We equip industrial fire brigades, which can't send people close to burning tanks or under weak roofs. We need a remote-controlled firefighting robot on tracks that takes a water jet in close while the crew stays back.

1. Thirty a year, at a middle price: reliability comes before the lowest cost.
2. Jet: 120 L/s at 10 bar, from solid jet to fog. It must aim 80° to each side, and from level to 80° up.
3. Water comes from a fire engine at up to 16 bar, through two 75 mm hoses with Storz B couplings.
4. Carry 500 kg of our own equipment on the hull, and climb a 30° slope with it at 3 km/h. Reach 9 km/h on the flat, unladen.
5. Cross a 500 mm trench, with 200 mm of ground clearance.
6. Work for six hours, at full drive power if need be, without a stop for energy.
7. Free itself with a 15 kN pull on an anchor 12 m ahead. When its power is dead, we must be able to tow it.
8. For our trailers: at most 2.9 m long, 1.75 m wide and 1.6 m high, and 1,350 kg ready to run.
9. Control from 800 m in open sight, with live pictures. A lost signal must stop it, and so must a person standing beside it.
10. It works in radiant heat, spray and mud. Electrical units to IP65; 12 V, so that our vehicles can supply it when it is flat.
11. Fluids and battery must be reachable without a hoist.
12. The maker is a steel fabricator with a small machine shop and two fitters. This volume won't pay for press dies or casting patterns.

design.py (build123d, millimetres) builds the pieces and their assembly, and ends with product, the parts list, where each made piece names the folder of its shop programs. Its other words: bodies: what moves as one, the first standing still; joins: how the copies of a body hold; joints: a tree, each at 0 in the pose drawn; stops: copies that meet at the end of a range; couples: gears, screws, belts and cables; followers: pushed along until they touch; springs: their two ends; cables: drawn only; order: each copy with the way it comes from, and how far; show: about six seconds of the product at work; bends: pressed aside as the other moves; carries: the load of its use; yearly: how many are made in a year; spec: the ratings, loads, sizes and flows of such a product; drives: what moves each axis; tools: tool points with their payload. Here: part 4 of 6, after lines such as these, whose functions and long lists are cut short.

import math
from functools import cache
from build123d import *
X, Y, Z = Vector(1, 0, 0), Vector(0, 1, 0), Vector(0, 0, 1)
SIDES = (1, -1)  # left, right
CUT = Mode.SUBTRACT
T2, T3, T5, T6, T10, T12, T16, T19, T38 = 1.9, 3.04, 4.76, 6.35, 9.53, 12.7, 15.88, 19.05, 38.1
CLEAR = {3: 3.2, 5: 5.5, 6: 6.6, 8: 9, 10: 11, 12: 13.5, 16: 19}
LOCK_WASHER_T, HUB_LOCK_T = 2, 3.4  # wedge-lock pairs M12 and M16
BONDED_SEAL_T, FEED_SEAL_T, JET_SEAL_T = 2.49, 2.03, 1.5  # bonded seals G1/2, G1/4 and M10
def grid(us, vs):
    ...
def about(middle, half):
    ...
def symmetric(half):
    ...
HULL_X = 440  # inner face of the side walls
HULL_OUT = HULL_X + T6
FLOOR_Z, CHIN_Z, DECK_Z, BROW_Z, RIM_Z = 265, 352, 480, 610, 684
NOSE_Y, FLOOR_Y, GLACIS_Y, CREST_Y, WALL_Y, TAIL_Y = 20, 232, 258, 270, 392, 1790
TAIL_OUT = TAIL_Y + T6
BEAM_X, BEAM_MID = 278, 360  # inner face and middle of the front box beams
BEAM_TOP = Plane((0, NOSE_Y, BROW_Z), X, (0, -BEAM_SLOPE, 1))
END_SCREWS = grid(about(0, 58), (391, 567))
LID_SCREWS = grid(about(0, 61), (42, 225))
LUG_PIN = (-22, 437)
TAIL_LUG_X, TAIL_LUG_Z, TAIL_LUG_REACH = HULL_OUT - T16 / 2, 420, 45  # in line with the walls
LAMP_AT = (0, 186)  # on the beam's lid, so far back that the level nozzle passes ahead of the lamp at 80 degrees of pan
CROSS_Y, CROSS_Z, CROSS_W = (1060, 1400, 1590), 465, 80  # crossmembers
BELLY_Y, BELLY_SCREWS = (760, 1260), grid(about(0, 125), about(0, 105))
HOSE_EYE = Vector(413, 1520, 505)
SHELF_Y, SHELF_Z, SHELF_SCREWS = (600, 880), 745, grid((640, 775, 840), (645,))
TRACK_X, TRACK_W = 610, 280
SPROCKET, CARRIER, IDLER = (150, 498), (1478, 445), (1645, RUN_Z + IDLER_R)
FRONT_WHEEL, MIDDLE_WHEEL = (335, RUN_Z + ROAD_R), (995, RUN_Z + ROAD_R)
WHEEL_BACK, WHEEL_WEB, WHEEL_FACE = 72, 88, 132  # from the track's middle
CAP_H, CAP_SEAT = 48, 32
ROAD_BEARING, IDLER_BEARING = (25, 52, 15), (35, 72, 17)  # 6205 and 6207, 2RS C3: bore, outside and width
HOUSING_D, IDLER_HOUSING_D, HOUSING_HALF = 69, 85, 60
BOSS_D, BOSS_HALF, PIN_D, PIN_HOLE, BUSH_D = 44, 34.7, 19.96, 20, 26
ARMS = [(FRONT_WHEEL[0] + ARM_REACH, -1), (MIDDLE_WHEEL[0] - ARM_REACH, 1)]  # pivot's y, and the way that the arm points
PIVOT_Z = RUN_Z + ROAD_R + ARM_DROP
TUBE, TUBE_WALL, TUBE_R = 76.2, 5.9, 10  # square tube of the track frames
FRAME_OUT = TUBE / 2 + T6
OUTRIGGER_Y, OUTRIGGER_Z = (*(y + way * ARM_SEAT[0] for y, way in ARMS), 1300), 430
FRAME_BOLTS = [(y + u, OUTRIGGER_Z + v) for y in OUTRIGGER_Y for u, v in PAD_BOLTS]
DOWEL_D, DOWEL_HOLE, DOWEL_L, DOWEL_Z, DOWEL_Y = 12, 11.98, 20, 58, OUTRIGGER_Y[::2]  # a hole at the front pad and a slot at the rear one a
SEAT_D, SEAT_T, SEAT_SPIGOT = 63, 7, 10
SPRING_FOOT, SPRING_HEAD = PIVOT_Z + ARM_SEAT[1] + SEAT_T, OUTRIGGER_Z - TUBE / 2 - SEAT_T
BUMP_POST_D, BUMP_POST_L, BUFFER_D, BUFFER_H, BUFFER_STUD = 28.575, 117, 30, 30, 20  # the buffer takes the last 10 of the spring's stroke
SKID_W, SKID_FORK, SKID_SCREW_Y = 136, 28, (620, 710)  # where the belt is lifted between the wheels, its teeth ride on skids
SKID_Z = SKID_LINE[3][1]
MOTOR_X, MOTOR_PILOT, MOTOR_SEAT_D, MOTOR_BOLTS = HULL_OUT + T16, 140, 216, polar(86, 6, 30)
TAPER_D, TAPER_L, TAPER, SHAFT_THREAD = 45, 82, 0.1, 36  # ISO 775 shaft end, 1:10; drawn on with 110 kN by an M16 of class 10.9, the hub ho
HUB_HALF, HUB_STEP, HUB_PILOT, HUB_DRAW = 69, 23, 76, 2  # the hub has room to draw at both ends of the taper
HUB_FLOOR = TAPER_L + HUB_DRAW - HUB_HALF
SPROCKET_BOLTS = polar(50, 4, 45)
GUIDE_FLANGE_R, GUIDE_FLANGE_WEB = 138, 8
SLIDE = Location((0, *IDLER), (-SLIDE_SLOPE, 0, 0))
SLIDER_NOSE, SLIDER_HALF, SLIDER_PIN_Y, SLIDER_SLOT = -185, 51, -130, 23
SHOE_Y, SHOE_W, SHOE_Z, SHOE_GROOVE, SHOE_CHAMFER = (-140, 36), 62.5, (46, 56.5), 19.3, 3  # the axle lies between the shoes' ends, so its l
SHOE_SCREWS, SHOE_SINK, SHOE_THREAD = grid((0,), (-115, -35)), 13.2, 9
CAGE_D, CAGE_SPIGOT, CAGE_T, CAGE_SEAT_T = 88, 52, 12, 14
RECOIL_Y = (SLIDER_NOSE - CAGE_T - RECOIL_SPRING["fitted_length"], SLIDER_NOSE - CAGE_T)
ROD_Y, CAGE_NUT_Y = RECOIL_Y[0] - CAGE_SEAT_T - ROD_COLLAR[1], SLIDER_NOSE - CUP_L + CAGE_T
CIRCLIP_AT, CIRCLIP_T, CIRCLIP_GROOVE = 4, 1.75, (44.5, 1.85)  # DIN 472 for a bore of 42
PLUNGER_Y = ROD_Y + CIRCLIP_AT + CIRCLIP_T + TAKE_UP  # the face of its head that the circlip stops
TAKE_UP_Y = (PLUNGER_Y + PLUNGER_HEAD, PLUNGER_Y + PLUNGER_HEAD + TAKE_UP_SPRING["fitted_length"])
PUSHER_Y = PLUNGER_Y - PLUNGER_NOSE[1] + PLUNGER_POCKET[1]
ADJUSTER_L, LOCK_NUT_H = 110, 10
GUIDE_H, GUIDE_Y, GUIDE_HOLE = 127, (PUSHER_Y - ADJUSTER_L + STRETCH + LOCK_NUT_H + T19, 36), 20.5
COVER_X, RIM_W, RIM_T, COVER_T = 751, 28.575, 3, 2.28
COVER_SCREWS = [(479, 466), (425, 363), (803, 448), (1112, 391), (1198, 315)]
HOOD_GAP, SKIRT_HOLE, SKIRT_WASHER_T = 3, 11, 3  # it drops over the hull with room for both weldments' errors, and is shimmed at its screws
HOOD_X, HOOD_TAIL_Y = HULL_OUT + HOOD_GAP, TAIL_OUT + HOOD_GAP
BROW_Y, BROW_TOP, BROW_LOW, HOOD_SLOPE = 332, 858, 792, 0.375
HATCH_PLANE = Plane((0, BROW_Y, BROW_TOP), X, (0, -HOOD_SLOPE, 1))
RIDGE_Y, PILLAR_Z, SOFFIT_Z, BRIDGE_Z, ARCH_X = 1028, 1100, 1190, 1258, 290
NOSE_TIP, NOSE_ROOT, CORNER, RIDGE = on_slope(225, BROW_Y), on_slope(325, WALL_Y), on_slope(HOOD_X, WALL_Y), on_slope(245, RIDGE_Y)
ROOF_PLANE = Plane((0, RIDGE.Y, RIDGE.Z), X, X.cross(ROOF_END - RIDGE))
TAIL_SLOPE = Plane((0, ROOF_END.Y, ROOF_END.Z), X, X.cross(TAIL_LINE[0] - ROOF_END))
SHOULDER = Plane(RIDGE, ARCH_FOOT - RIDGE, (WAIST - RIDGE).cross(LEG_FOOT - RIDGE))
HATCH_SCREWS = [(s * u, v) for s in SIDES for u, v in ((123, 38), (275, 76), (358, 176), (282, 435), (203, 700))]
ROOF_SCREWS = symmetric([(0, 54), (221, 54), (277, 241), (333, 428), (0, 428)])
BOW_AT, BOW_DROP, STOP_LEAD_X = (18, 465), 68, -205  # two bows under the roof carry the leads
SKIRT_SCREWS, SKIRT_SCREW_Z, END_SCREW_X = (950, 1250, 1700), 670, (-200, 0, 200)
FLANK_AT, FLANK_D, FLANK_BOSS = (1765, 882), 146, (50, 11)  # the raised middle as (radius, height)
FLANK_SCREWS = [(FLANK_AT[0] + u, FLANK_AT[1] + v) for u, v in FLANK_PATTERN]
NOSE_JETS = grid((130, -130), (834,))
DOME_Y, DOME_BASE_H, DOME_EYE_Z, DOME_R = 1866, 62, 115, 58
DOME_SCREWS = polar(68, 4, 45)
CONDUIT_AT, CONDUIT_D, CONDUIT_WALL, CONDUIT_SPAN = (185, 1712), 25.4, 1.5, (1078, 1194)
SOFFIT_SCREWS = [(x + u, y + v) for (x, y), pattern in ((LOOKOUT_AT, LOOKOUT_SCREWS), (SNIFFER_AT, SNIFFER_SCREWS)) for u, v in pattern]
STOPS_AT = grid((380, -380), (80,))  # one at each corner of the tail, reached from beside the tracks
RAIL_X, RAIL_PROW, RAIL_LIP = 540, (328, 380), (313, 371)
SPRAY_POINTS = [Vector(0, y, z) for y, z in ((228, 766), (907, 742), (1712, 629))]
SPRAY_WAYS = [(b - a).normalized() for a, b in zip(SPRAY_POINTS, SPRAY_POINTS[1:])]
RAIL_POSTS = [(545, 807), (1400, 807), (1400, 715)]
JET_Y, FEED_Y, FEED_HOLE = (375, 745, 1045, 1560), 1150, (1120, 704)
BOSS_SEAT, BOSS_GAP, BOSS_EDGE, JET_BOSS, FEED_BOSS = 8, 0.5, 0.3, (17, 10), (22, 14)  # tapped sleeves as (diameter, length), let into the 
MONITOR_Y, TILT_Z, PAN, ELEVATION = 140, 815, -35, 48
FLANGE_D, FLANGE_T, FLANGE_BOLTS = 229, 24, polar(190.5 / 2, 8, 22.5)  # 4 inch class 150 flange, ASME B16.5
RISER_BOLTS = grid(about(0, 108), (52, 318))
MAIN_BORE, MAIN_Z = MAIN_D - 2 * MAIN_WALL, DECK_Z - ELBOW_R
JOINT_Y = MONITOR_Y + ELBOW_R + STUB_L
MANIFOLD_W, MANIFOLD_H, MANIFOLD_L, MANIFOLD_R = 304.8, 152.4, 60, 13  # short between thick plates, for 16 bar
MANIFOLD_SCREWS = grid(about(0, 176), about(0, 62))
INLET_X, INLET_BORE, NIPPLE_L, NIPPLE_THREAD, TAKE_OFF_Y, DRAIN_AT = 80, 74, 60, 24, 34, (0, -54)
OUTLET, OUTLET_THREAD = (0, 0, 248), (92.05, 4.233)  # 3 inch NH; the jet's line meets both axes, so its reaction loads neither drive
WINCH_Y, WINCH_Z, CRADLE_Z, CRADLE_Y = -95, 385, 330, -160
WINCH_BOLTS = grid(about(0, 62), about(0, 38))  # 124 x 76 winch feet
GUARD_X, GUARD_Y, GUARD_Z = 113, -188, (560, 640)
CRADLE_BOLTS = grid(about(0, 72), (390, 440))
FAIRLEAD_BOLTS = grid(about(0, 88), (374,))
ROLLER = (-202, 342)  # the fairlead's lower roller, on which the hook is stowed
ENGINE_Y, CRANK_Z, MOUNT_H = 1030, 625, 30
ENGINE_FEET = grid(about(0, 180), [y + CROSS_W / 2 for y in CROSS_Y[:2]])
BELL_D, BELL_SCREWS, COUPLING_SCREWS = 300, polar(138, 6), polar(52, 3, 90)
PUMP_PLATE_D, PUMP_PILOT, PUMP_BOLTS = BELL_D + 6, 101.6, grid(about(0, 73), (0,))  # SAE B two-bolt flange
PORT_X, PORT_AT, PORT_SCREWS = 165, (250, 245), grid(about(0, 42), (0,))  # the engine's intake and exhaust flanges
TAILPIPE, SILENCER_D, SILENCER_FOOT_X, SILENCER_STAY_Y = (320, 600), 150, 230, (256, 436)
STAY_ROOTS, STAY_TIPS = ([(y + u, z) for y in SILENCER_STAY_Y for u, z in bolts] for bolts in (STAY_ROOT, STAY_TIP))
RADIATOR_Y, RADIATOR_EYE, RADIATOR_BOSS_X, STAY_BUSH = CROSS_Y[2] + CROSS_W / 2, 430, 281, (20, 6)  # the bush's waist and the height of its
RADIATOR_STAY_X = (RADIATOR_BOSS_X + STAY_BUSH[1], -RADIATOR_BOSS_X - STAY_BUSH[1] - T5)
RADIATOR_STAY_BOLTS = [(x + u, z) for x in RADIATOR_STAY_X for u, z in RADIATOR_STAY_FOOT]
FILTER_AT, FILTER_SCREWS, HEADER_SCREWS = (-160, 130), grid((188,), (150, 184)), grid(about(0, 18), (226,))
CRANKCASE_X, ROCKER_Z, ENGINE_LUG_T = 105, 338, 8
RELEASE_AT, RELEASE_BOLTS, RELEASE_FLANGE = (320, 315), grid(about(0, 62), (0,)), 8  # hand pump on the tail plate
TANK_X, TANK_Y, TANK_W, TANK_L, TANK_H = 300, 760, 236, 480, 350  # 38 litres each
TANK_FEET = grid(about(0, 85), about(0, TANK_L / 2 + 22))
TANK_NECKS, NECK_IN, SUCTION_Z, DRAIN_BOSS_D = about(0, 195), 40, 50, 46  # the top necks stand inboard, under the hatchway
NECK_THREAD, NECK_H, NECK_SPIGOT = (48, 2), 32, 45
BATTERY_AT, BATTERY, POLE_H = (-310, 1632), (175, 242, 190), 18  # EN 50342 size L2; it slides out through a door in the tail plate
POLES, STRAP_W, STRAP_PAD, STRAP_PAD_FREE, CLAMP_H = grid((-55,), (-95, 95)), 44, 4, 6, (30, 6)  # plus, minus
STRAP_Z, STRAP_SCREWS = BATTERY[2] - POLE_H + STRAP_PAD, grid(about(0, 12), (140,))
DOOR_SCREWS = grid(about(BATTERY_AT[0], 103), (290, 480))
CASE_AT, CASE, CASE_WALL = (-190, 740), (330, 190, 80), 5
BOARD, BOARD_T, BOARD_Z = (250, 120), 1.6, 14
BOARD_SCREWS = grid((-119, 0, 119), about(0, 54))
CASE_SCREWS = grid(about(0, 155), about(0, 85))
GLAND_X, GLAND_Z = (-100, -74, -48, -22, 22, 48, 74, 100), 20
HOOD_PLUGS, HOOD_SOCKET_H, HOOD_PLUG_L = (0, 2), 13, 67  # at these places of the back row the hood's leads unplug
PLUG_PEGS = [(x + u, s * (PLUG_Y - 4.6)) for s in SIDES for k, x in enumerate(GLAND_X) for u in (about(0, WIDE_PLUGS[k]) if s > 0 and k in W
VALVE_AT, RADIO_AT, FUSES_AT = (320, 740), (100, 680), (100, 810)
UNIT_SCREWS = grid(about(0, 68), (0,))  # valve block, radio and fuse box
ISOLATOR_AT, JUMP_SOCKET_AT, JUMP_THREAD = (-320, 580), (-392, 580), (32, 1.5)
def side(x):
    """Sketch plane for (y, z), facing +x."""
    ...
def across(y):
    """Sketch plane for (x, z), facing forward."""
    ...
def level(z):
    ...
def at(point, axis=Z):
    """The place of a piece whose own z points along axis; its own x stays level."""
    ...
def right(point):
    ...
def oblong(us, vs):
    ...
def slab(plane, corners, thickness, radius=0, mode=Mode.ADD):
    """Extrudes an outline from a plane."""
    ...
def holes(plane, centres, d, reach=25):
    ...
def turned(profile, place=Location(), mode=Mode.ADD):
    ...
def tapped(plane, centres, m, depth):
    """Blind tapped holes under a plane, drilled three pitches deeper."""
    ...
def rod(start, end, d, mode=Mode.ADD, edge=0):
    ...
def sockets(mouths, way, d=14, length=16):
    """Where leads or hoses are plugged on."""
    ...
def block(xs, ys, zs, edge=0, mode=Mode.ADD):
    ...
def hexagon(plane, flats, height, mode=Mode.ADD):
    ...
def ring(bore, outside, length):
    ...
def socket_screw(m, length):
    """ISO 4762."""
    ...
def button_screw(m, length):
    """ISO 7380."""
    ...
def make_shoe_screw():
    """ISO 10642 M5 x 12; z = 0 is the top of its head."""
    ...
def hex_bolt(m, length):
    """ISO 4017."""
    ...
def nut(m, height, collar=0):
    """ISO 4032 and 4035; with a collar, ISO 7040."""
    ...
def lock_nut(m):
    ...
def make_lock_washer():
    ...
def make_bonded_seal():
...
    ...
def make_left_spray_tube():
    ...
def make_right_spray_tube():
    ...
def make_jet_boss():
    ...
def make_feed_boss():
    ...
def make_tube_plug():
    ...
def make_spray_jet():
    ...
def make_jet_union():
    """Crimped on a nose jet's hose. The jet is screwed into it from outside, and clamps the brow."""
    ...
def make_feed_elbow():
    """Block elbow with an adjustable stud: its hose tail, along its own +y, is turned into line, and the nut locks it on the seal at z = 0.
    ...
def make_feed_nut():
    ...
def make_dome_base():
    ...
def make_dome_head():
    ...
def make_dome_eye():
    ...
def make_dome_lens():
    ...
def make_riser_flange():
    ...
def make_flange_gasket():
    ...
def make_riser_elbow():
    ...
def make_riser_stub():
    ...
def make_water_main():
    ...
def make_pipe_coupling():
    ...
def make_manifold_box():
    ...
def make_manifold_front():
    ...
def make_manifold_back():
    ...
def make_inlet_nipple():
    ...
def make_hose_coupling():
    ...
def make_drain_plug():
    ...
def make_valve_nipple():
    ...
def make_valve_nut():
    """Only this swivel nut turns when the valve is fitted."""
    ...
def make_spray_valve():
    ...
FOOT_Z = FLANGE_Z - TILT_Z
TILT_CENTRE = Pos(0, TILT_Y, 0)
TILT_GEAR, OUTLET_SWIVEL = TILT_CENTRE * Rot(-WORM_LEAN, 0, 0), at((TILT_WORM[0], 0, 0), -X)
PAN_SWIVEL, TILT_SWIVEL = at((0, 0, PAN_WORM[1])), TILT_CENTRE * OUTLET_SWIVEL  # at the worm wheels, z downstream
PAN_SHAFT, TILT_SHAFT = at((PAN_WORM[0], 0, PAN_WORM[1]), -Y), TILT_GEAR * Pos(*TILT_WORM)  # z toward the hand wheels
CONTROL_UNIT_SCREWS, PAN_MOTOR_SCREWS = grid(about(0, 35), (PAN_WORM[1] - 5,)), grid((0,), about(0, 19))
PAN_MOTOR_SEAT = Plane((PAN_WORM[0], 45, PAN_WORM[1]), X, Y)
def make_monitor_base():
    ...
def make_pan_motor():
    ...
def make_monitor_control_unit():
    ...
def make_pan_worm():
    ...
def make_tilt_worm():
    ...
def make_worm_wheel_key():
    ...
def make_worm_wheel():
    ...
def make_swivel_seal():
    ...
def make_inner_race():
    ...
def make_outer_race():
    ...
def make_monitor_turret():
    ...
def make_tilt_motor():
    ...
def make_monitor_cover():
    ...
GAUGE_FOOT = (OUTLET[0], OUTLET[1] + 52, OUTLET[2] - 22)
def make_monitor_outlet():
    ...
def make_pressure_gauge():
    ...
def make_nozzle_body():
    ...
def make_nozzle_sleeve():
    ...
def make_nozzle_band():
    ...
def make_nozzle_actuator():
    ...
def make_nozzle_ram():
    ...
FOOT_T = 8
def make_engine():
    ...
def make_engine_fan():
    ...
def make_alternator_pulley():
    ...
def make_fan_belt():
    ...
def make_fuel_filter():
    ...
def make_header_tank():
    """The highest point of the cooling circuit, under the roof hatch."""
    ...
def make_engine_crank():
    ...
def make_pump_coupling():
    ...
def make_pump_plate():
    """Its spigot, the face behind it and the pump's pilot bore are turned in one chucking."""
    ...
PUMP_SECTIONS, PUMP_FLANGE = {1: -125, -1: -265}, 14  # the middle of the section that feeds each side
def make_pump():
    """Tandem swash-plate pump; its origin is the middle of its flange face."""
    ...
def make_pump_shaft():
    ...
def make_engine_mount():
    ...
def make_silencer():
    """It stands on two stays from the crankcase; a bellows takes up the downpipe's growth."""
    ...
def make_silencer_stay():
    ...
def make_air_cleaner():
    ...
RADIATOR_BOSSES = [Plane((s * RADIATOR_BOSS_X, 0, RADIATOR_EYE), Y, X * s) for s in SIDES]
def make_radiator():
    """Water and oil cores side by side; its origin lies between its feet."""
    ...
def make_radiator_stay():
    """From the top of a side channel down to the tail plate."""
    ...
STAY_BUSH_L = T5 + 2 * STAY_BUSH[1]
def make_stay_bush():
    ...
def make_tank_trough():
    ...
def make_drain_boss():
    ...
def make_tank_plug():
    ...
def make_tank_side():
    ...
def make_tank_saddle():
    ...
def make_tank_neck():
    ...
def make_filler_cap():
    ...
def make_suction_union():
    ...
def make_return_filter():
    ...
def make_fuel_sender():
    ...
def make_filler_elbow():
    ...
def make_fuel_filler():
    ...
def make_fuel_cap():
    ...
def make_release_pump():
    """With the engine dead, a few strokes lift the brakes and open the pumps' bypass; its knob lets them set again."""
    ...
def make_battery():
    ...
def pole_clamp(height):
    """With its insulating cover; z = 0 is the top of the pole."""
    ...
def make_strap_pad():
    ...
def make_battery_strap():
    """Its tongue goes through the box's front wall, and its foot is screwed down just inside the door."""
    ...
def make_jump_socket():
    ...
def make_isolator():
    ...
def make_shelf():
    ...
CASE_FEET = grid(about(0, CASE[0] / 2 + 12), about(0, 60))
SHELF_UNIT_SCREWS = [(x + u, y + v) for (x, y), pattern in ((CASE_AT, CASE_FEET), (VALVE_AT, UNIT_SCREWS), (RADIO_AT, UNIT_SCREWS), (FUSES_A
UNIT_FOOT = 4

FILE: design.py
def make_control_case():
    (w, depth, h), wall = CASE, CASE_WALL
    with BuildPart() as case:
        slab(level(0), oblong(about(0, w / 2), about(0, depth / 2)), h, 8)
        slab(level(0), oblong(about(0, w / 2 + 22), about(0, 72)), UNIT_FOOT, 6)
        slab(level(wall), symmetric([(w / 2 - 18, -depth / 2 + wall), (w / 2 - 18, -depth / 2 + 18), (w / 2 - wall, -depth / 2 + 18), (w / 2 - wall, depth / 2 - 18), (w / 2 - 18, depth / 2 - 18), (w / 2 - 18, depth / 2 - wall)]), h, 3, CUT)
        with Locations(level(BOARD_Z / 2 + 1)), Locations(*BOARD_SCREWS):
            Cylinder(3.5, BOARD_Z - 2)
        tapped(level(BOARD_Z), BOARD_SCREWS, 3, 8)
        tapped(level(h), CASE_SCREWS, 5, 12)
        holes(level(0), CASE_FEET, CLEAR[6])
        holes(across(0), grid(GLAND_X, [GLAND_Z]), 16, depth)
    return case.part


def make_control_lid():
    with BuildPart() as lid:
        slab(level(0), oblong(about(0, CASE[0] / 2), about(0, CASE[1] / 2)), 6, 8)
        holes(level(0), CASE_SCREWS, CLEAR[5])
    return lid.part


@cache
def make_cable_gland():
    with BuildPart() as gland:
        turned([(0, -7), (8, -7), (8, 0), (9.5, 0), (9.5, 23, 3), (0, 23)])
        hexagon(level(0), 19, 5.5)
        holes(level(0), [(0, 0)], 9)
    return gland.part


@cache
def make_hood_socket():
    with BuildPart() as socket:
        rod((0, 0, -7), (0, 0, HOOD_SOCKET_H), 16)
        hexagon(level(0), 19, 4)
        rod((0, 0, 4), (0, 0, HOOD_SOCKET_H), 12, CUT)
    return socket.part


@cache
def make_hood_plug():
    with BuildPart() as plug:
        turned([(0, 5), (6, 5, 0.5), (6, HOOD_SOCKET_H), (10, HOOD_SOCKET_H, 1), (10, 27), (9, 27), (9, HOOD_PLUG_L, 3), (0, HOOD_PLUG_L)])
    return plug.part


def make_control_board():
    with BuildPart() as board:
        with BuildSketch():
            Rectangle(*BOARD)
        extrude(amount=BOARD_T)
        holes(level(0), BOARD_SCREWS, CLEAR[3])
        holes(level(0), PLUG_PEGS, 3)
    return board.part


PILOT_PORTS = [Vector(x, -52, z) for z in (50, 24) for x in (10, 36)]  # range and brake of the left motor, then of the right
VALVE_FEED, VALVE_RETURN, VALVE_SHUTTLE, VALVE_PLUG = Vector(-30, -52, 20), Vector(-15, 52, 24), Vector(36, 52, 54), Vector(-30, -52, 54)
RADIO_PLUG, RADIO_SOCKETS = Vector(-30, -62, GLAND_Z), [Vector(x, 38, 58) for x in (-42, -18, 18, 42)]
FUSE_POSTS = [Vector(x, 57, z) for z in (GLAND_Z, 46) for x in (-36, 0, 36)]
WINCH_TAPS, MONITOR_TAP = [Vector(-62, 20, z) for z in (46, 28)], Vector(62, 20, 46)


def unit_foot(depth):
    slab(level(0), oblong(about(0, 78), about(0, depth / 2)), UNIT_FOOT, 6)
    holes(level(0), UNIT_SCREWS, CLEAR[6])


def make_valve_block():
    with BuildPart() as valve:
        unit_foot(80)
        block((-54, 54), (-40, 40), (2, 70), 2)
        for x in (-26, 26):
            rod((x, 0, 68), (x, 0, 128), 38, edge=3)  # coils of the brake and range valves
        sockets([*PILOT_PORTS, VALVE_FEED, VALVE_PLUG], -Y)
        sockets([VALVE_RETURN, VALVE_SHUTTLE], Y)
    return valve.part


def make_radio():
    with BuildPart() as radio:
        unit_foot(100)
        block((-56, 56), (-50, 50), (1, 42), 2)
        with Locations((0, 0, 45)), GridLocations(12, 0, 9, 1):
            Box(3, 90, 8)
        sockets([RADIO_PLUG], -Y)
        sockets(RADIO_SOCKETS, Z, 12, 20)
    return radio.part


def make_fuse_box():
    with BuildPart() as box:
        unit_foot(90)
        block((-56, 56), (-45, 45), (1, 62), 2)
        sockets(FUSE_POSTS, Y)
        sockets(WINCH_TAPS, -X)
        sockets([MONITOR_TAP], X)
    return box.part


# ---------------------------------------------------------------- places

def on_track(s, x, y, z, way=1):
    """On side s, x outward of the track's middle, pointing out (1) or in (-1)."""
    return at((s * (TRACK_X + x), y, z), X * s * way)


def twins(x, centres):
    """To both sides of the track's middle, back to back."""
    return [on_track(s, way * x, *centre, way) for s, centre in centres for way in SIDES]


def flanks(x, points, way=1):
    return [at((s * x, y, z), X * s * way) for s in SIDES for y, z in points]


def spread(place, points, z=0.0, flip=False):
    """A pattern of places on a plane or in another place."""
    place = place.location if isinstance(place, Plane) else place
    return [place * Location((u, v, z), (180 * flip, 0, 0)) for u, v in points]


def on_walls(x, ys):
    """At the height of the outriggers, upright and pointing out."""
    return [Plane((s * x, y, OUTRIGGER_Z), Y * s, X * s).location for s in SIDES for y in ys]

def along_slides(y, way=1):
    """On the axis of each idler's slide, pointing to the tail (1) or the nose (-1)."""
    return [slide * at(Y * y, Y * way) for slide in SLIDES]


def paired(x, y=0.0, z=0.0):
    return [Location((s * x, y, z)) for s in SIDES]


ROAD_AXLES = [(s, centre) for s in SIDES for centre in (FRONT_WHEEL, MIDDLE_WHEEL, CARRIER)]
IDLER_AXLES, SPROCKETS = [(s, IDLER) for s in SIDES], [(s, SPROCKET) for s in SIDES]
AXLES = ROAD_AXLES + IDLER_AXLES
GUIDE_FLANGES = twins(HUB_STEP + T38, SPROCKETS)
PIVOTS = [(s, (y, PIVOT_Z)) for s in SIDES for y, _ in ARMS]
SPRINGS = [(s * TRACK_X, y) for s in SIDES for y in OUTRIGGER_Y[:2]]
SLIDES = [Pos(s * TRACK_X, 0, 0) * SLIDE for s in SIDES]
SHOES = [slide * Rot(0, turn, 0) for slide in SLIDES for turn in (0, 180)]
LIDS = spread(BEAM_TOP, grid((BEAM_MID, -BEAM_MID), (0,)))
LAMPS = [lid * Pos(*LAMP_AT, T3) for lid in LIDS]
HOSE_EYES = [Location(HOSE_EYE), Location(right(HOSE_EYE), (0, 0, 180))]
WINCH = Location((0, WINCH_Y, WINCH_Z))
MONITOR = Location((0, MONITOR_Y, TILT_Z))
TURRET = MONITOR * Rot(0, 0, PAN)
BARREL = TURRET * TILT_CENTRE * Rot(90 - ELEVATION, 0, 0)
NOZZLE = BARREL * Pos(OUTLET)
SWIVELS = [TURRET * PAN_SWIVEL, BARREL * OUTLET_SWIVEL]
MANIFOLD = at((0, TAIL_OUT, MAIN_Z), -Y)
INLETS = [at((x, TAIL_OUT + T19, MAIN_Z), Y) for x in about(0, INLET_X)]
ENGINE, RADIATOR = Location((0, ENGINE_Y, CRANK_Z)), Location((0, RADIATOR_Y, CROSS_Z))
STAY_EYES = [RADIATOR * boss.location for boss in RADIATOR_BOSSES]
BELL, PUMP = at((0, ENGINE_Y, CRANK_Z), -Y), ENGINE * Pos(0, -T12, 0)
TANKS = [Location((s * TANK_X, TANK_Y, FLOOR_Z), (0, 0, 90 - 90 * s)) for s in SIDES]  # oil, fuel
NECKS = [[*(at((s * (TANK_X - NECK_IN), TANK_Y + y, FLOOR_Z + TANK_H)) for y in TANK_NECKS), at((s * (TANK_X - TANK_W / 2), TANK_Y, FLOOR_Z + SUCTION_Z), -X * s)] for s in SIDES]
MOUTHS = [[place * Pos(0, 0, NECK_H) for place in necks] for necks in NECKS]
TANK_DRAINS = [tank * at(Z * -T12, -Z) for tank in TANKS]
FILLER, RELEASE = Location((-HOOD_X - T2, *FLANK_AT)), Location((RELEASE_AT[0], TAIL_OUT, RELEASE_AT[1]))
BAY, JUMP_SOCKET = Location((*BATTERY_AT, FLOOR_Z)), at((JUMP_SOCKET_AT[0], TAIL_Y, JUMP_SOCKET_AT[1]), Y)
POLE_TOPS = spread(BAY, POLES, BATTERY[2])
CONTROL, VALVES, RADIO, FUSES = (Location((*centre, SHELF_Z)) for centre in (CASE_AT, VALVE_AT, RADIO_AT, FUSES_AT))
CASE_HOLES = [CONTROL * at((x, s * CASE[1] / 2, GLAND_Z), Y * s) for s in SIDES for x in GLAND_X]
HOOD_SOCKETS = [CASE_HOLES[k] for k in HOOD_PLUGS]
DRAIN, TAKE_OFF = *spread(MANIFOLD, [DRAIN_AT], -T19, True), at((MANIFOLD_W / 2, TAIL_OUT - TAKE_OFF_Y, MAIN_Z), X)
ISOLATOR, SPRAY_VALVE = at((ISOLATOR_AT[0], TAIL_Y, ISOLATOR_AT[1]), Y), TAKE_OFF * Pos(0, 0, BONDED_SEAL_T)
BOWS = [at(ROOF_PLANE.from_local_coords((0, v, 0)), ROOF_PLANE.y_dir) for v in BOW_AT]
GILL_PLATES = [SHOULDER.offset(-T2 / 2).location, Plane(right(RIDGE), right(SHOULDER.x_dir), -right(SHOULDER.z_dir)).offset(T2 / 2).location]
SKIRT = [Plane((x, y, SKIRT_SCREW_Z), Z.cross(way), way).offset(T2).location for x, y, way in (
    *((s * HOOD_X, y, X * s) for s in SIDES for y in SKIRT_SCREWS), *((x, y, way) for y, way in ((HOOD_TAIL_Y, Y), (WALL_Y, -Y)) for x in END_SCREW_X))]
DOME = Location((0, DOME_Y, BRIDGE_Z + T2))
STOP_BUTTONS = spread(TAIL_SLOPE, STOPS_AT, T2)
JET_SEATS = [at(on_spray_tube(y) + X * s * (RAIL_X + BOSS_SEAT), X * s) for s in SIDES for y in JET_Y]
JETS = [seat * Pos(0, 0, JET_BOSS[1] + JET_SEAL_T) for seat in JET_SEATS] + spread(across(BROW_Y), NOSE_JETS, T2)
JET_UNIONS = spread(across(BROW_Y), NOSE_JETS, flip=True)
FEED_SEATS = [at(on_spray_tube(FEED_Y) + X * s * RAIL_X + FEED_WAY * BOSS_SEAT, FEED_WAY) for s in SIDES]
FEEDS = [seat * Pos(0, 0, FEED_BOSS[1] + FEED_SEAL_T) for seat in FEED_SEATS]

if __name__ == "__main__":
    assembly = Compound(children=[
        Location() * make_left_hull_half(),  # Left hull half-1
        Location() * make_right_hull_half(),  # Right hull half-1
        Location() * make_nose_plate(),  # Nose plate-1
        *[place * make_beam_wall() for place in paired(BEAM_X + T6 / 2)],  # Beam wall
        Location() * make_deck(),  # Deck-1
        Location() * make_winch_doubler(),  # Winch doubler-1
        *[Location((s * BEAM_MID + u, 0, 0)) * make_screw_bar() for s in SIDES for u, _ in END_SCREWS[::2]],  # Screw bar
        *[place * make_hose_eye() for place in HOSE_EYES],  # Hose eye
        Location() * make_tail_plate(),  # Tail plate-1
        *[place * make_tail_lug() for place in paired(TAIL_LUG_X, TAIL_OUT, TAIL_LUG_Z)],  # Tail lug
        *[Location((0, y, 0)) * make_crossmember() for y in CROSS_Y[:2]],  # Crossmember
        Location((0, CROSS_Y[2], 0)) * make_radiator_bearer(),  # Radiator bearer-1
        BAY * make_battery_box(),  # Battery box-1
        Location() * make_battery_door(),  # Battery door-1
        *[place * button_screw(6, 10) for place in spread(across(TAIL_OUT + T3), DOOR_SCREWS, flip=True)],  # Door screw
        *[tank * at(Z * -T6, -Z) * make_drain_guard() for tank in TANKS],  # Drain guard
        *[Location((0, y, FLOOR_Z - T6 - T5)) * make_belly_hatch() for y in BELLY_Y],  # Belly hatch
        *[at((u, y + v, FLOOR_Z - T6 - T5), -Z) * button_screw(6, 12) for y in BELLY_Y for u, v in BELLY_SCREWS],  # Belly screw
        *[place * grommet(30, 38, T6) for place in spread(level(DECK_Z - T6), DECK_GROMMETS) + spread(across(NOSE_Y + T6), [NOSE_GROMMET])],  # Hull grommet
        *[place * at(Y * T6 / 2, -Y) * grommet(30, 38, T6) for place in HOSE_EYES],  # Hull grommet
        *[place * button_screw(8, 10) for place in spread(across(NOSE_Y), NOSE_SCREWS) + spread(level(DECK_Z), DECK_SCREWS)],  # Blanking screw
        *[place * make_beam_end_plate() for place in paired(BEAM_MID)],  # Beam end plate
        *[place * make_tow_lug() for place in paired(BEAM_MID)],  # Tow lug
        *[at((s * BEAM_MID + u, NOSE_Y - T10, z), -Y) * socket_screw(8, 25) for s in SIDES for u, z in END_SCREWS],  # End plate screw
        *[place * make_shackle() for place in paired(BEAM_MID, *LUG_PIN)],  # Shackle
        *[place * make_shackle_pin() for place in paired(BEAM_MID, *LUG_PIN)],  # Shackle pin
        *[place * make_beam_lid() for place in LIDS],  # Beam lid
        *[place * socket_screw(6, 10) for lid in LIDS for place in spread(lid, LID_SCREWS, T3)],  # Beam lid screw
        *[lid * Pos(*LID_GROMMET) * grommet(7, 11, T3) for lid in LIDS],  # Lamp grommet
        *[place * make_lamp_housing() for place in LAMPS],  # Lamp housing
        *[place * make_lamp_lens() for place in LAMPS],  # Lamp lens
        *[place * make_lamp_bracket() for place in LAMPS],  # Lamp bracket
        *[place * Location((0, 0, -T3), (180, 0, 0)) * lock_nut(8) for place in LAMPS],  # Lamp nut

        Location() * make_winch_cradle(),  # Winch cradle-1
        *[place * make_guard_cheek() for place in paired(GUARD_X - T10 / 2)],  # Guard cheek
        Location() * make_guard_channel(),  # Guard channel-1
        Location() * make_guard_apron(),  # Guard apron-1
        *[place * hex_bolt(12, 25) for place in spread(across(CRADLE_BACK), CRADLE_BOLTS)],  # Cradle bolt
        WINCH * make_winch_body(),  # Winch body-1
        WINCH * make_winch_drum(),  # Winch drum-1
        WINCH * make_winch_knob(),  # Winch knob-1
        *[at((u, WINCH_Y + v, CRADLE_Z - T6), -Z) * hex_bolt(8, 16) for u, v in WINCH_BOLTS],  # Winch bolt
        Location() * make_fairlead(),  # Fairlead-1
        *[place * socket_screw(8, 20) for place in spread(across(CRADLE_Y - T6 - 3), FAIRLEAD_BOLTS)],  # Fairlead screw
        *[place * lock_nut(8) for place in spread(across(CRADLE_Y), FAIRLEAD_BOLTS, flip=True)],  # Fairlead nut
        Location((0, *ROLLER)) * make_winch_hook(),  # Winch hook-1
        Location((0, *ROLLER)) * make_pull_strap(),  # Pull strap-1

        *[place * make_track() for place in paired(TRACK_X)],  # Track
        *[Location((s * (TRACK_X + way * (TUBE + T6) / 2), 0, 0)) * make_frame_plate() for s in SIDES for way in SIDES],  # Frame plate
        *[place * make_outrigger() for place in flanks(TRACK_X, grid(OUTRIGGER_Y, [OUTRIGGER_Z]))],  # Outrigger
        *[place * make_outrigger_pad() for place in on_walls(HULL_OUT, OUTRIGGER_Y)],  # Outrigger pad
        *[place * make_frame_dowel() for place in flanks(HULL_OUT + T12, grid(DOWEL_Y, [OUTRIGGER_Z + DOWEL_Z]), -1)],  # Frame dowel
        *[place * make_frame_nut_bar() for place in on_walls(HULL_X - T12, [y for y, _ in FRAME_BOLTS[::2]])],  # Frame nut bar
        *[place * make_lock_washer() for place in flanks(HULL_OUT + T12, FRAME_BOLTS)],  # Frame washer
        *[place * hex_bolt(12, 35) for place in flanks(HULL_OUT + T12 + LOCK_WASHER_T, FRAME_BOLTS)],  # Frame bolt
        *[place * make_skid_bridge() for place in paired(TRACK_X)],  # Skid bridge
        *[place * make_front_skid() for place in paired(TRACK_X)],  # Front skid
        *[at((s * TRACK_X, y, SKID_Z - T5), -Z) * hex_bolt(10, 20) for s in SIDES for y in SKID_SCREW_Y],  # Skid bolt
        *[place * make_rear_skid() for place in SLIDES],  # Rear skid
        *[place * make_idler_guide() for place in SLIDES],  # Idler guide
        *[place * make_tension_block() for place in along_slides(GUIDE_Y[0], -1)],  # Tension block
        *[place * hex_bolt(20, ADJUSTER_L) for place in along_slides(PUSHER_Y - ADJUSTER_L, -1)],  # Tension screw
        *[place * nut(20, LOCK_NUT_H) for place in along_slides(GUIDE_Y[0] - T19, -1)],  # Tension lock nut
        *[place * make_cage_seat() for place in along_slides(RECOIL_Y[0] - CAGE_SEAT_T)],  # Cage seat
        *[place * make_cage_rod() for place in along_slides(ROD_Y)],  # Cage rod
        *[place * make_take_up_spring() for place in along_slides(TAKE_UP_Y[0])],  # Take up spring
        *[place * make_take_up_plunger() for place in along_slides(PLUNGER_Y)],  # Take up plunger
        *[place * make_plunger_circlip() for place in along_slides(ROD_Y + CIRCLIP_AT)],  # Plunger circlip
        *[place * make_recoil_spring() for place in along_slides(RECOIL_Y[0])],  # Recoil spring
        *[place * make_cage_cup() for place in along_slides(SLIDER_NOSE, -1)],  # Cage cup
        *[place * ring(17, 30, 3) for place in along_slides(CAGE_NUT_Y)],  # Cage washer
        *[place * lock_nut(16) for place in along_slides(CAGE_NUT_Y + 3)],  # Cage nut
        *[place * make_idler_slider() for place in SLIDES],  # Idler slider
        *[place * make_slider_shoe() for place in SHOES],  # Slider shoe
        *[place * make_shoe_screw() for shoe in SHOES for place in spread(shoe, SHOE_SCREWS, SHOE_Z[1] - 1)],  # Shoe screw
        *[place * make_carrier_post() for place in paired(TRACK_X)],  # Carrier post
        *[Location((s * TRACK_X, y, PIVOT_Z), (0, 0, 90 - 90 * way)) * make_swing_arm() for s in SIDES for y, way in ARMS],  # Swing arm
        *[on_track(s, 0, *pivot) * make_pivot_boss() for s, pivot in PIVOTS],  # Pivot boss
        *[place * make_pivot_bush() for place in twins(BOSS_HALF, PIVOTS)],  # Pivot bush
        *[at((x, y, SPRING_FOOT - SEAT_T)) * make_spring_seat() for x, y in SPRINGS],  # Spring seat
        *[at((x, y, SPRING_HEAD + SEAT_T), -Z) * make_spring_seat() for x, y in SPRINGS],  # Spring seat
        *[at((x, y, SPRING_HEAD - SEAT_SPIGOT), -Z) * make_bump_post() for x, y in SPRINGS],  # Bump post
        *[at((x, y, SPRING_HEAD - SEAT_SPIGOT - BUMP_POST_L), -Z) * make_bump_buffer() for x, y in SPRINGS],  # Bump buffer
        *[at((x, y, SPRING_FOOT)) * make_road_spring() for x, y in SPRINGS],  # Road spring
        *[place * make_frame_pin() for place in flanks(TRACK_X + FRAME_OUT, PINS, -1)],  # Frame pin
        *[place * ring(17, 30, 3) for place in flanks(TRACK_X - FRAME_OUT, PINS, -1)],  # Pin washer
        *[place * lock_nut(16) for place in flanks(TRACK_X - FRAME_OUT - 3, PINS, -1)],  # Pin nut
        *[on_track(s, 0, *centre) * make_bearing_housing() for s, centre in ROAD_AXLES],  # Bearing housing
        *[on_track(s, 0, *centre) * make_axle() for s, centre in ROAD_AXLES],  # Axle
        *[place * inner_ring(*ROAD_BEARING) for place in twins(HOUSING_HALF - ROAD_BEARING[2], ROAD_AXLES)],  # Bearing inner ring
        *[place * outer_ring(*ROAD_BEARING) for place in twins(HOUSING_HALF - ROAD_BEARING[2], ROAD_AXLES)],  # Bearing outer ring
        *[on_track(s, 0, *centre) * make_idler_housing() for s, centre in IDLER_AXLES],  # Idler housing
        *[on_track(s, 0, *centre) * make_idler_axle() for s, centre in IDLER_AXLES],  # Idler axle
        *[place * inner_ring(*IDLER_BEARING) for place in twins(HOUSING_HALF - IDLER_BEARING[2], IDLER_AXLES)],  # Idler bearing inner ring
        *[place * outer_ring(*IDLER_BEARING) for place in twins(HOUSING_HALF - IDLER_BEARING[2], IDLER_AXLES)],  # Idler bearing outer ring
        *[place * make_road_wheel() for place in twins(0, ROAD_AXLES)],  # Road wheel
        *[place * make_road_tyre() for place in twins((WHEEL_BACK + WHEEL_FACE) / 2, ROAD_AXLES)],  # Road tyre
        *[place * make_idler_wheel() for place in twins(0, IDLER_AXLES)],  # Idler wheel
        *[place * make_idler_tyre() for place in twins((WHEEL_BACK + WHEEL_FACE) / 2, IDLER_AXLES)],  # Idler tyre
        *[place * make_hub_cap() for place in twins(WHEEL_WEB, AXLES)],  # Hub cap
        *[place * make_lock_washer() for place in twins(WHEEL_WEB + CAP_SEAT, AXLES)],  # Lock washer
        *[place * socket_screw(12, 50) for place in twins(WHEEL_WEB + CAP_SEAT + LOCK_WASHER_T, AXLES)],  # Hub cap screw
        *[place * make_motor_seat() for place in flanks(HULL_OUT, [SPROCKET])],  # Motor seat
        *[place * make_travel_motor() for place in flanks(MOTOR_X, [SPROCKET])],  # Travel motor
        *[place * make_travel_motor_shaft() for place in flanks(MOTOR_X, [SPROCKET])],  # Travel motor shaft
        *[place * socket_screw(12, 30) for motor in flanks(MOTOR_X, [SPROCKET]) for place in spread(motor, MOTOR_BOLTS, MOTOR_FLANGE)],  # Motor screw
        *[place * make_shaft_key() for place in flanks(MOTOR_X + TAPER_ROOT + TAPER_L / 2, [SPROCKET])],  # Shaft key
        *[place * make_sprocket_hub() for place in flanks(TRACK_X, [SPROCKET])],  # Sprocket hub
        *[place * make_sprocket_disc() for place in twins(HUB_STEP, SPROCKETS)],  # Sprocket disc
        *[place * make_guide_flange() for place in GUIDE_FLANGES[::2]],  # Outer guide flange
        *[place * make_guide_flange() for place in GUIDE_FLANGES[1::2]],  # Guide flange
        *[place * socket_screw(12, 65) for flange in GUIDE_FLANGES for place in spread(flange, SPROCKET_BOLTS, GUIDE_FLANGE_WEB)],  # Sprocket screw
        *[place * make_hub_washer() for place in flanks(TRACK_X + HUB_FLOOR, [SPROCKET])],  # Hub washer
        *[place * ring(17, 25.4, HUB_LOCK_T) for place in flanks(TRACK_X + HUB_FLOOR + T16, [SPROCKET])],  # Hub lock washer
        *[place * socket_screw(16, 50) for place in flanks(TRACK_X + HUB_FLOOR + T16 + HUB_LOCK_T, [SPROCKET])],  # Hub screw
        *[place * make_cover_post() for place in flanks(TRACK_X + FRAME_OUT, COVER_SCREWS)],  # Cover post
        *[place * make_side_cover() for place in paired(COVER_X + RIM_W + COVER_T / 2)],  # Side cover
        *[place * make_cover_rim() for place in paired(COVER_X + RIM_W / 2)],  # Cover rim
        *[place * make_front_window_rim() for place in paired(COVER_X + RIM_W / 2)],  # Front window rim
        *[place * make_middle_window_rim() for place in paired(COVER_X + RIM_W / 2)],  # Middle window rim
        *[place * make_rear_window_rim() for place in paired(COVER_X + RIM_W / 2)],  # Rear window rim
        *[place * button_screw(8, 16) for place in flanks(COVER_X + RIM_W + COVER_T, COVER_SCREWS)],  # Side cover screw

        Location((0, MONITOR_Y, DECK_Z)) * make_riser_flange(),  # Riser flange-1
        Location((0, MONITOR_Y, DECK_Z)) * make_riser_elbow(),  # Riser elbow-1
        at((0, JOINT_Y, MAIN_Z), -Y) * make_riser_stub(),  # Riser stub-1
        *[place * hex_bolt(12, 45) for place in spread(level(DECK_Z + T19), RISER_BOLTS)],  # Riser bolt
        *[place * lock_nut(12) for place in spread(level(DECK_Z - T6), RISER_BOLTS, flip=True)],  # Riser nut
        at((0, JOINT_Y + 1.5, MAIN_Z), Y) * make_pipe_coupling(),  # Pipe coupling-1
        MANIFOLD * Pos(0, 0, MANIFOLD_L + T19) * make_water_main(),  # Water main-1
        MANIFOLD * Pos(0, 0, MANIFOLD_L) * make_manifold_front(),  # Manifold front-1
        MANIFOLD * make_manifold_box(),  # Manifold box-1
        MANIFOLD * Pos(0, 0, -T19) * make_manifold_back(),  # Manifold back-1
        *[place * hex_bolt(10, 40) for place in spread(MANIFOLD, MANIFOLD_SCREWS, -T19, True)],  # Manifold bolt
        *[place * lock_nut(10) for place in spread(MANIFOLD, MANIFOLD_SCREWS, T6)],  # Manifold nut
        *[place * make_inlet_nipple() for place in INLETS],  # Inlet nipple
        *[place * Pos(0, 0, NIPPLE_L) * make_hose_coupling() for place in INLETS],  # Hose coupling
        *[place * make_bonded_seal() for place in (DRAIN, TAKE_OFF, *TANK_DRAINS)],  # Bonded seal
        DRAIN * Pos(0, 0, BONDED_SEAL_T) * make_drain_plug(),  # Drain plug-1
        SPRAY_VALVE * make_valve_nipple(),  # Valve nipple-1
        SPRAY_VALVE * make_valve_nut(),  # Valve nut-1
        SPRAY_VALVE * make_spray_valve(),  # Spray valve-1

        Location((0, MONITOR_Y, DECK_Z + T19)) * make_flange_gasket(),  # Flange gasket-1
        *[place * hex_bolt(16, 45) for place in spread(MONITOR, FLANGE_BOLTS, FOOT_Z + FLANGE_T)],  # Monitor bolt
        MONITOR * make_monitor_base(),  # Monitor base-1
        MONITOR * make_monitor_control_unit(),  # Monitor control unit-1
        MONITOR * make_pan_motor(),  # Pan motor-1
        *[MONITOR * place * socket_screw(5, 55) for place in spread(across(-128), CONTROL_UNIT_SCREWS) + spread(PAN_MOTOR_SEAT, PAN_MOTOR_SCREWS, 43)],  # Monitor screw
        MONITOR * PAN_SHAFT * make_pan_worm(),  # Pan worm-1
        SWIVELS[0] * make_worm_wheel(),  # Pan worm wheel-1
        SWIVELS[0] * make_worm_wheel_key(),  # Pan key-1
        SWIVELS[0] * make_inner_race(),  # Pan inner race-1
        SWIVELS[0] * make_outer_race(),  # Pan outer race-1
        SWIVELS[0] * make_swivel_seal(),  # Pan seal-1
        SWIVELS[1] * make_worm_wheel(),  # Tilt worm wheel-1
        SWIVELS[1] * make_worm_wheel_key(),  # Tilt key-1
        SWIVELS[1] * make_inner_race(),  # Tilt inner race-1
        SWIVELS[1] * make_outer_race(),  # Tilt outer race-1
        SWIVELS[1] * make_swivel_seal(),  # Tilt seal-1
        TURRET * make_monitor_turret(),  # Monitor turret-1
        TURRET * TILT_GEAR * make_tilt_motor(),  # Tilt motor-1
        TURRET * TILT_SHAFT * make_tilt_worm(),  # Tilt worm-1
        TURRET * make_monitor_cover(),  # Monitor cover-1
        BARREL * make_monitor_outlet(),  # Monitor outlet-1
        BARREL * at(GAUGE_FOOT, Y) * make_pressure_gauge(),  # Pressure gauge-1
        NOZZLE * make_nozzle_body(),  # Nozzle body-1
        NOZZLE * make_nozzle_actuator(),  # Nozzle actuator-1
        NOZZLE * make_nozzle_sleeve(),  # Nozzle sleeve-1
        NOZZLE * make_nozzle_band(),  # Nozzle band-1
        NOZZLE * make_nozzle_ram(),  # Nozzle ram-1

        *[place * make_engine_mount() for place in spread(level(CROSS_Z), ENGINE_FEET)],  # Engine mount
        *[place * lock_nut(10) for place in spread(level(CROSS_Z - T5), ENGINE_FEET, flip=True)],  # Mount nut
        *[place * hex_bolt(10, 16) for place in spread(level(CROSS_Z + MOUNT_H + FOOT_T), ENGINE_FEET)],  # Engine bolt
        ENGINE * make_engine(),  # Engine-1
        ENGINE * make_engine_fan(),  # Engine fan-1
        ENGINE * make_alternator_pulley(),  # Alternator pulley-1
        ENGINE * make_fan_belt(),  # Fan belt-1
        ENGINE * make_fuel_filter(),  # Fuel filter-1
        *[ENGINE * place * hex_bolt(8, 20) for place in spread(side(-CRANKCASE_X - ENGINE_LUG_T), FILTER_SCREWS, flip=True)],  # Filter bolt
        ENGINE * make_header_tank(),  # Header tank-1
        *[place * hex_bolt(8, 20) for place in spread(ENGINE, HEADER_SCREWS, ROCKER_Z + ENGINE_LUG_T)],  # Header bolt
        ENGINE * make_engine_crank(),  # Engine crank-1
        ENGINE * make_pump_coupling(),  # Pump coupling-1
        *[place * socket_screw(8, 25) for place in spread(BELL, COUPLING_SCREWS, -18)],  # Coupling screw
        BELL * make_pump_plate(),  # Pump plate-1
        *[place * socket_screw(8, 25) for place in spread(BELL, BELL_SCREWS, T12)],  # Pump plate screw
        PUMP * make_pump(),  # Pump-1
        PUMP * make_pump_shaft(),  # Pump shaft-1
        *[place * hex_bolt(12, 30) for place in spread(BELL, PUMP_BOLTS, T12 + PUMP_FLANGE)],  # Pump bolt
        ENGINE * make_silencer(),  # Silencer-1
        *[ENGINE * Pos(0, y, 0) * make_silencer_stay() for y in SILENCER_STAY_Y],  # Silencer stay
        *[ENGINE * place * hex_bolt(8, 20) for place in spread(side(CRANKCASE_X + T6), STAY_ROOTS)],  # Silencer stay bolt

        *[ENGINE * place * hex_bolt(8, 16) for place in spread(side(SILENCER_FOOT_X - T6), STAY_TIPS, flip=True)],  # Silencer bolt
        ENGINE * make_air_cleaner(),  # Air cleaner-1
        *[ENGINE * place * hex_bolt(8, 20) for place in flanks(PORT_X + 8, [(PORT_AT[0] + u, PORT_AT[1] + v) for u, v in PORT_SCREWS])],  # Port bolt
        RADIATOR * make_radiator(),  # Radiator-1
        *[RADIATOR * at((x, 0, -T5), -Z) * hex_bolt(10, 16) for x, _ in ENGINE_FEET[::2]],  # Radiator bolt
        *[Location((x, 0, 0)) * make_radiator_stay() for x in RADIATOR_STAY_X],  # Radiator stay
        *[place * hex_bolt(8, 12) for place in spread(across(TAIL_Y - T5), RADIATOR_STAY_BOLTS)],  # Stay foot bolt
        *[place * make_stay_bush() for place in STAY_EYES],  # Stay bush
        *[place * Pos(0, 0, STAY_BUSH_L) * ring(8.4, 24, 2) for place in STAY_EYES],  # Stay washer
        *[place * Pos(0, 0, STAY_BUSH_L + 2) * hex_bolt(8, 35) for place in STAY_EYES],  # Stay eye bolt
        *[place * make_tank_trough() for place in TANKS],  # Tank trough
        *[place * make_tank_side() for place in TANKS],  # Tank side
        *[place * make_tank_saddle() for place in TANKS],  # Tank saddle
        *[place * make_tank_neck() for necks in NECKS for place in necks],  # Tank neck
        *[place * socket_screw(6, 10) for tank in TANKS for place in spread(tank, TANK_FEET, T3)],  # Tank screw
        *[place * Pos(0, 0, -T12) * make_drain_boss() for place in TANKS],  # Drain boss
        *[place * Pos(0, 0, BONDED_SEAL_T) * make_tank_plug() for place in TANK_DRAINS],  # Tank plug
        MOUTHS[0][0] * make_filler_cap(),  # Filler cap-1
        MOUTHS[0][1] * make_return_filter(),  # Return filter-1
        MOUTHS[1][0] * make_fuel_sender(),  # Fuel sender-1
        MOUTHS[1][1] * make_filler_elbow(),  # Filler elbow-1
        *[mouths[2] * make_suction_union() for mouths in MOUTHS],  # Suction union
        BAY * make_battery(),  # Battery-1
        BAY * make_battery_strap(),  # Battery strap-1
        BAY * make_strap_pad(),  # Strap pad-1
        POLE_TOPS[0] * pole_clamp(CLAMP_H[0]),  # Battery fuse-1
        POLE_TOPS[1] * pole_clamp(CLAMP_H[1]),  # Pole clamp-1
        *[place * socket_screw(6, 10) for place in spread(BAY, STRAP_SCREWS, T3)],  # Strap screw
        ISOLATOR * make_isolator(),  # Isolator-1
        ISOLATOR * Pos(0, 0, T6) * ring(22, 29, 6),  # Isolator ring-1
        JUMP_SOCKET * make_jump_socket(),  # Jump socket-1
        JUMP_SOCKET * Pos(0, 0, T6) * ring(JUMP_THREAD[0], 42, 7),  # Jump socket ring-1
        RELEASE * make_release_pump(),  # Release pump-1
        *[RELEASE * place * hex_bolt(8, 25) for place in spread(across(RELEASE_FLANGE), RELEASE_BOLTS, flip=True)],  # Release bolt
        *[RELEASE * place * lock_nut(8) for place in spread(across(-T6), RELEASE_BOLTS)],  # Release nut
        Location() * make_shelf(),  # Shelf-1
        *[place * make_clinch_nut() for place in flanks(HULL_X - T3, SHELF_SCREWS, -1) + spread(level(SHELF_Z - T3), SHELF_UNIT_SCREWS, flip=True)],  # Shelf nut
        *[place * button_screw(6, 16) for place in flanks(HULL_OUT, SHELF_SCREWS)],  # Shelf screw
        *[place * socket_screw(6, 12) for place in spread(level(SHELF_Z + UNIT_FOOT), SHELF_UNIT_SCREWS)],  # Unit screw
        CONTROL * make_control_case(),  # Control case-1
        CONTROL * Pos(0, 0, BOARD_Z) * make_control_board(),  # Control board-1
        *[place * socket_screw(3, 8) for place in spread(CONTROL, BOARD_SCREWS, BOARD_Z + BOARD_T)],  # Board screw
        *[place * make_cable_gland() for k, place in enumerate(CASE_HOLES) if k not in HOOD_PLUGS],  # Cable gland
        *[place * make_hood_socket() for place in HOOD_SOCKETS],  # Hood socket
        *[place * make_hood_plug() for place in HOOD_SOCKETS],  # Hood plug
        CONTROL * Pos(0, 0, CASE[2]) * make_control_lid(),  # Control lid-1
        *[place * socket_screw(5, 16) for place in spread(CONTROL, CASE_SCREWS, CASE[2] + 6)],  # Control lid screw
        VALVES * make_valve_block(),  # Valve block-1
        RADIO * make_radio(),  # Radio-1
        FUSES * make_fuse_box(),  # Fuse box-1

        Location() * make_hood_top(),  # Hood top-1
        Location() * make_left_hood_side(),  # Left hood side-1
        Location() * make_right_hood_side(),  # Right hood side-1
        Location() * make_left_shoulder(),  # Left shoulder-1
        Location() * make_right_shoulder(),  # Right shoulder-1
        *[place * make_gill_plate() for place in GILL_PLATES],  # Gill plate
        ROOF_PLANE.location * Pos(0, BOW_AT[1], T2) * make_roof_handle(),  # Roof handle-1
        Location() * make_hood_front(),  # Hood front-1
        Location() * make_hood_brow(),  # Hood brow-1
        Location() * make_brow_floor(),  # Brow floor-1
        Location() * make_hood_tail(),  # Hood tail-1
        Location() * make_bridge_arch(),  # Bridge arch-1
        Location() * make_bridge_top(),  # Bridge top-1
        Location() * make_bridge_liner(),  # Bridge liner-1
        Location() * make_bridge_back(),  # Bridge back-1
        Location((*CONDUIT_AT, CONDUIT_SPAN[0])) * make_conduit(),  # Conduit-1
        Location() * make_air_duct(),  # Air duct-1
        Location() * make_duct_floor(),  # Duct floor-1
        *[place * make_roof_bow() for place in BOWS],  # Roof bow
        *[place * grommet(24, 30, T2) for bow in BOWS for place in spread(bow, BOW_EYES)],  # Loom grommet
        *[place * grommet(24, 30, T2) for place in spread(EAVES, EAVES_EYES, -T2)],  # Loom grommet
        HATCH_PLANE.offset(T2).location * make_hatch(),  # Hatch-1
        HATCH_PLANE.offset(T2).location * make_hatch_cleat(),  # Hatch cleat-1
        ROOF_PLANE.offset(T2).location * make_roof_hatch(),  # Roof hatch-1
        *[place * make_clinch_nut() for place in spread(HATCH_PLANE, HATCH_SCREWS, flip=True) + spread(ROOF_PLANE, ROOF_SCREWS, flip=True)],  # Hatch nut
        *[place * button_screw(6, 10) for place in spread(HATCH_PLANE, HATCH_SCREWS, 2 * T2) + spread(ROOF_PLANE, ROOF_SCREWS, 2 * T2)],  # Hatch screw
        *[place * Pos(0, 0, -T2 - HOOD_GAP) * make_hood_shim() for place in SKIRT[:-len(END_SCREW_X)]],  # Hood shim
        *[place * ring(6.4, 17, SKIRT_WASHER_T) for place in SKIRT],  # Hood washer
        *[place * Pos(0, 0, SKIRT_WASHER_T) * button_screw(6, 16) for place in SKIRT],  # Hood screw
        at((HOOD_X + T2, *FLANK_AT), X) * make_flank_cover(),  # Flank cover-1
        FILLER * make_fuel_filler(),  # Fuel filler-1
        FILLER * make_fuel_cap(),  # Fuel cap-1
        *[place * make_clinch_nut() for place in flanks(HOOD_X, FLANK_SCREWS, -1)],  # Flank nut
        *[place * button_screw(6, 16) for place in flanks(HOOD_X + T2 + T6, FLANK_SCREWS)],  # Flank screw
        *[place * grommet(16, 22, T2) for place in flanks(HOOD_X, [FEED_HOLE])],  # Hose grommet
        Location() * make_left_rail(),  # Left rail-1
        Location() * make_right_rail(),  # Right rail-1
        *[place * make_rail_post() for place in flanks(HOOD_X + T2, RAIL_POSTS)],  # Rail post
        *[place * button_screw(8, 20) for place in flanks(HOOD_X - T10, RAIL_POSTS, -1)],  # Rail post screw
        *[Location((s * (HOOD_X - T10 / 2), y, 0)) * make_rail_stay() for s in SIDES for y, _ in RAIL_POSTS[:2]],  # Rail stay
        *[place * button_screw(8, 16) for place in flanks(RAIL_X, RAIL_POSTS[1:])],  # Rail screw
        Location((RAIL_X, 0, 0)) * make_left_spray_tube(),  # Left spray tube-1
        Location((-RAIL_X, 0, 0)) * make_right_spray_tube(),  # Right spray tube-1
        *[at(end + X * s * RAIL_X, way) * make_tube_plug() for s in SIDES for end, way in ((SPRAY_POINTS[0], SPRAY_WAYS[0]), (SPRAY_POINTS[2], -SPRAY_WAYS[1]))],  # Tube plug
        *[place * make_jet_boss() for place in JET_SEATS],  # Jet boss
        *[place * Pos(0, 0, JET_BOSS[1]) * ring(10.7, 16, JET_SEAL_T) for place in JET_SEATS],  # Jet seal
        *[place * make_spray_jet() for place in JETS],  # Spray jet
        *[place * make_jet_union() for place in JET_UNIONS],  # Jet union
        *[place * make_feed_boss() for place in FEED_SEATS],  # Feed boss
        *[place * Pos(0, 0, FEED_BOSS[1]) * ring(13.74, 20.57, FEED_SEAL_T) for place in FEED_SEATS],  # Feed seal
        *[place * make_feed_elbow() for place in FEEDS],  # Feed elbow
        *[place * make_feed_nut() for place in FEEDS],  # Feed nut
        DOME * make_dome_base(),  # Dome base-1
        DOME * make_dome_head(),  # Dome head-1
        DOME * Pos(0, 0, DOME_EYE_Z) * make_dome_eye(),  # Dome eye-1
        DOME * Pos(0, 0, DOME_EYE_Z) * make_dome_lens(),  # Dome lens-1
        *[place * make_clinch_nut() for place in spread(DOME, DOME_SCREWS, -T2, True)],  # Dome nut
        *[place * button_screw(6, 12) for place in spread(DOME, DOME_SCREWS, 4)],  # Dome screw
        *[place * make_clinch_nut() for place in spread(level(SOFFIT_Z + T2), SOFFIT_SCREWS)],  # Soffit nut
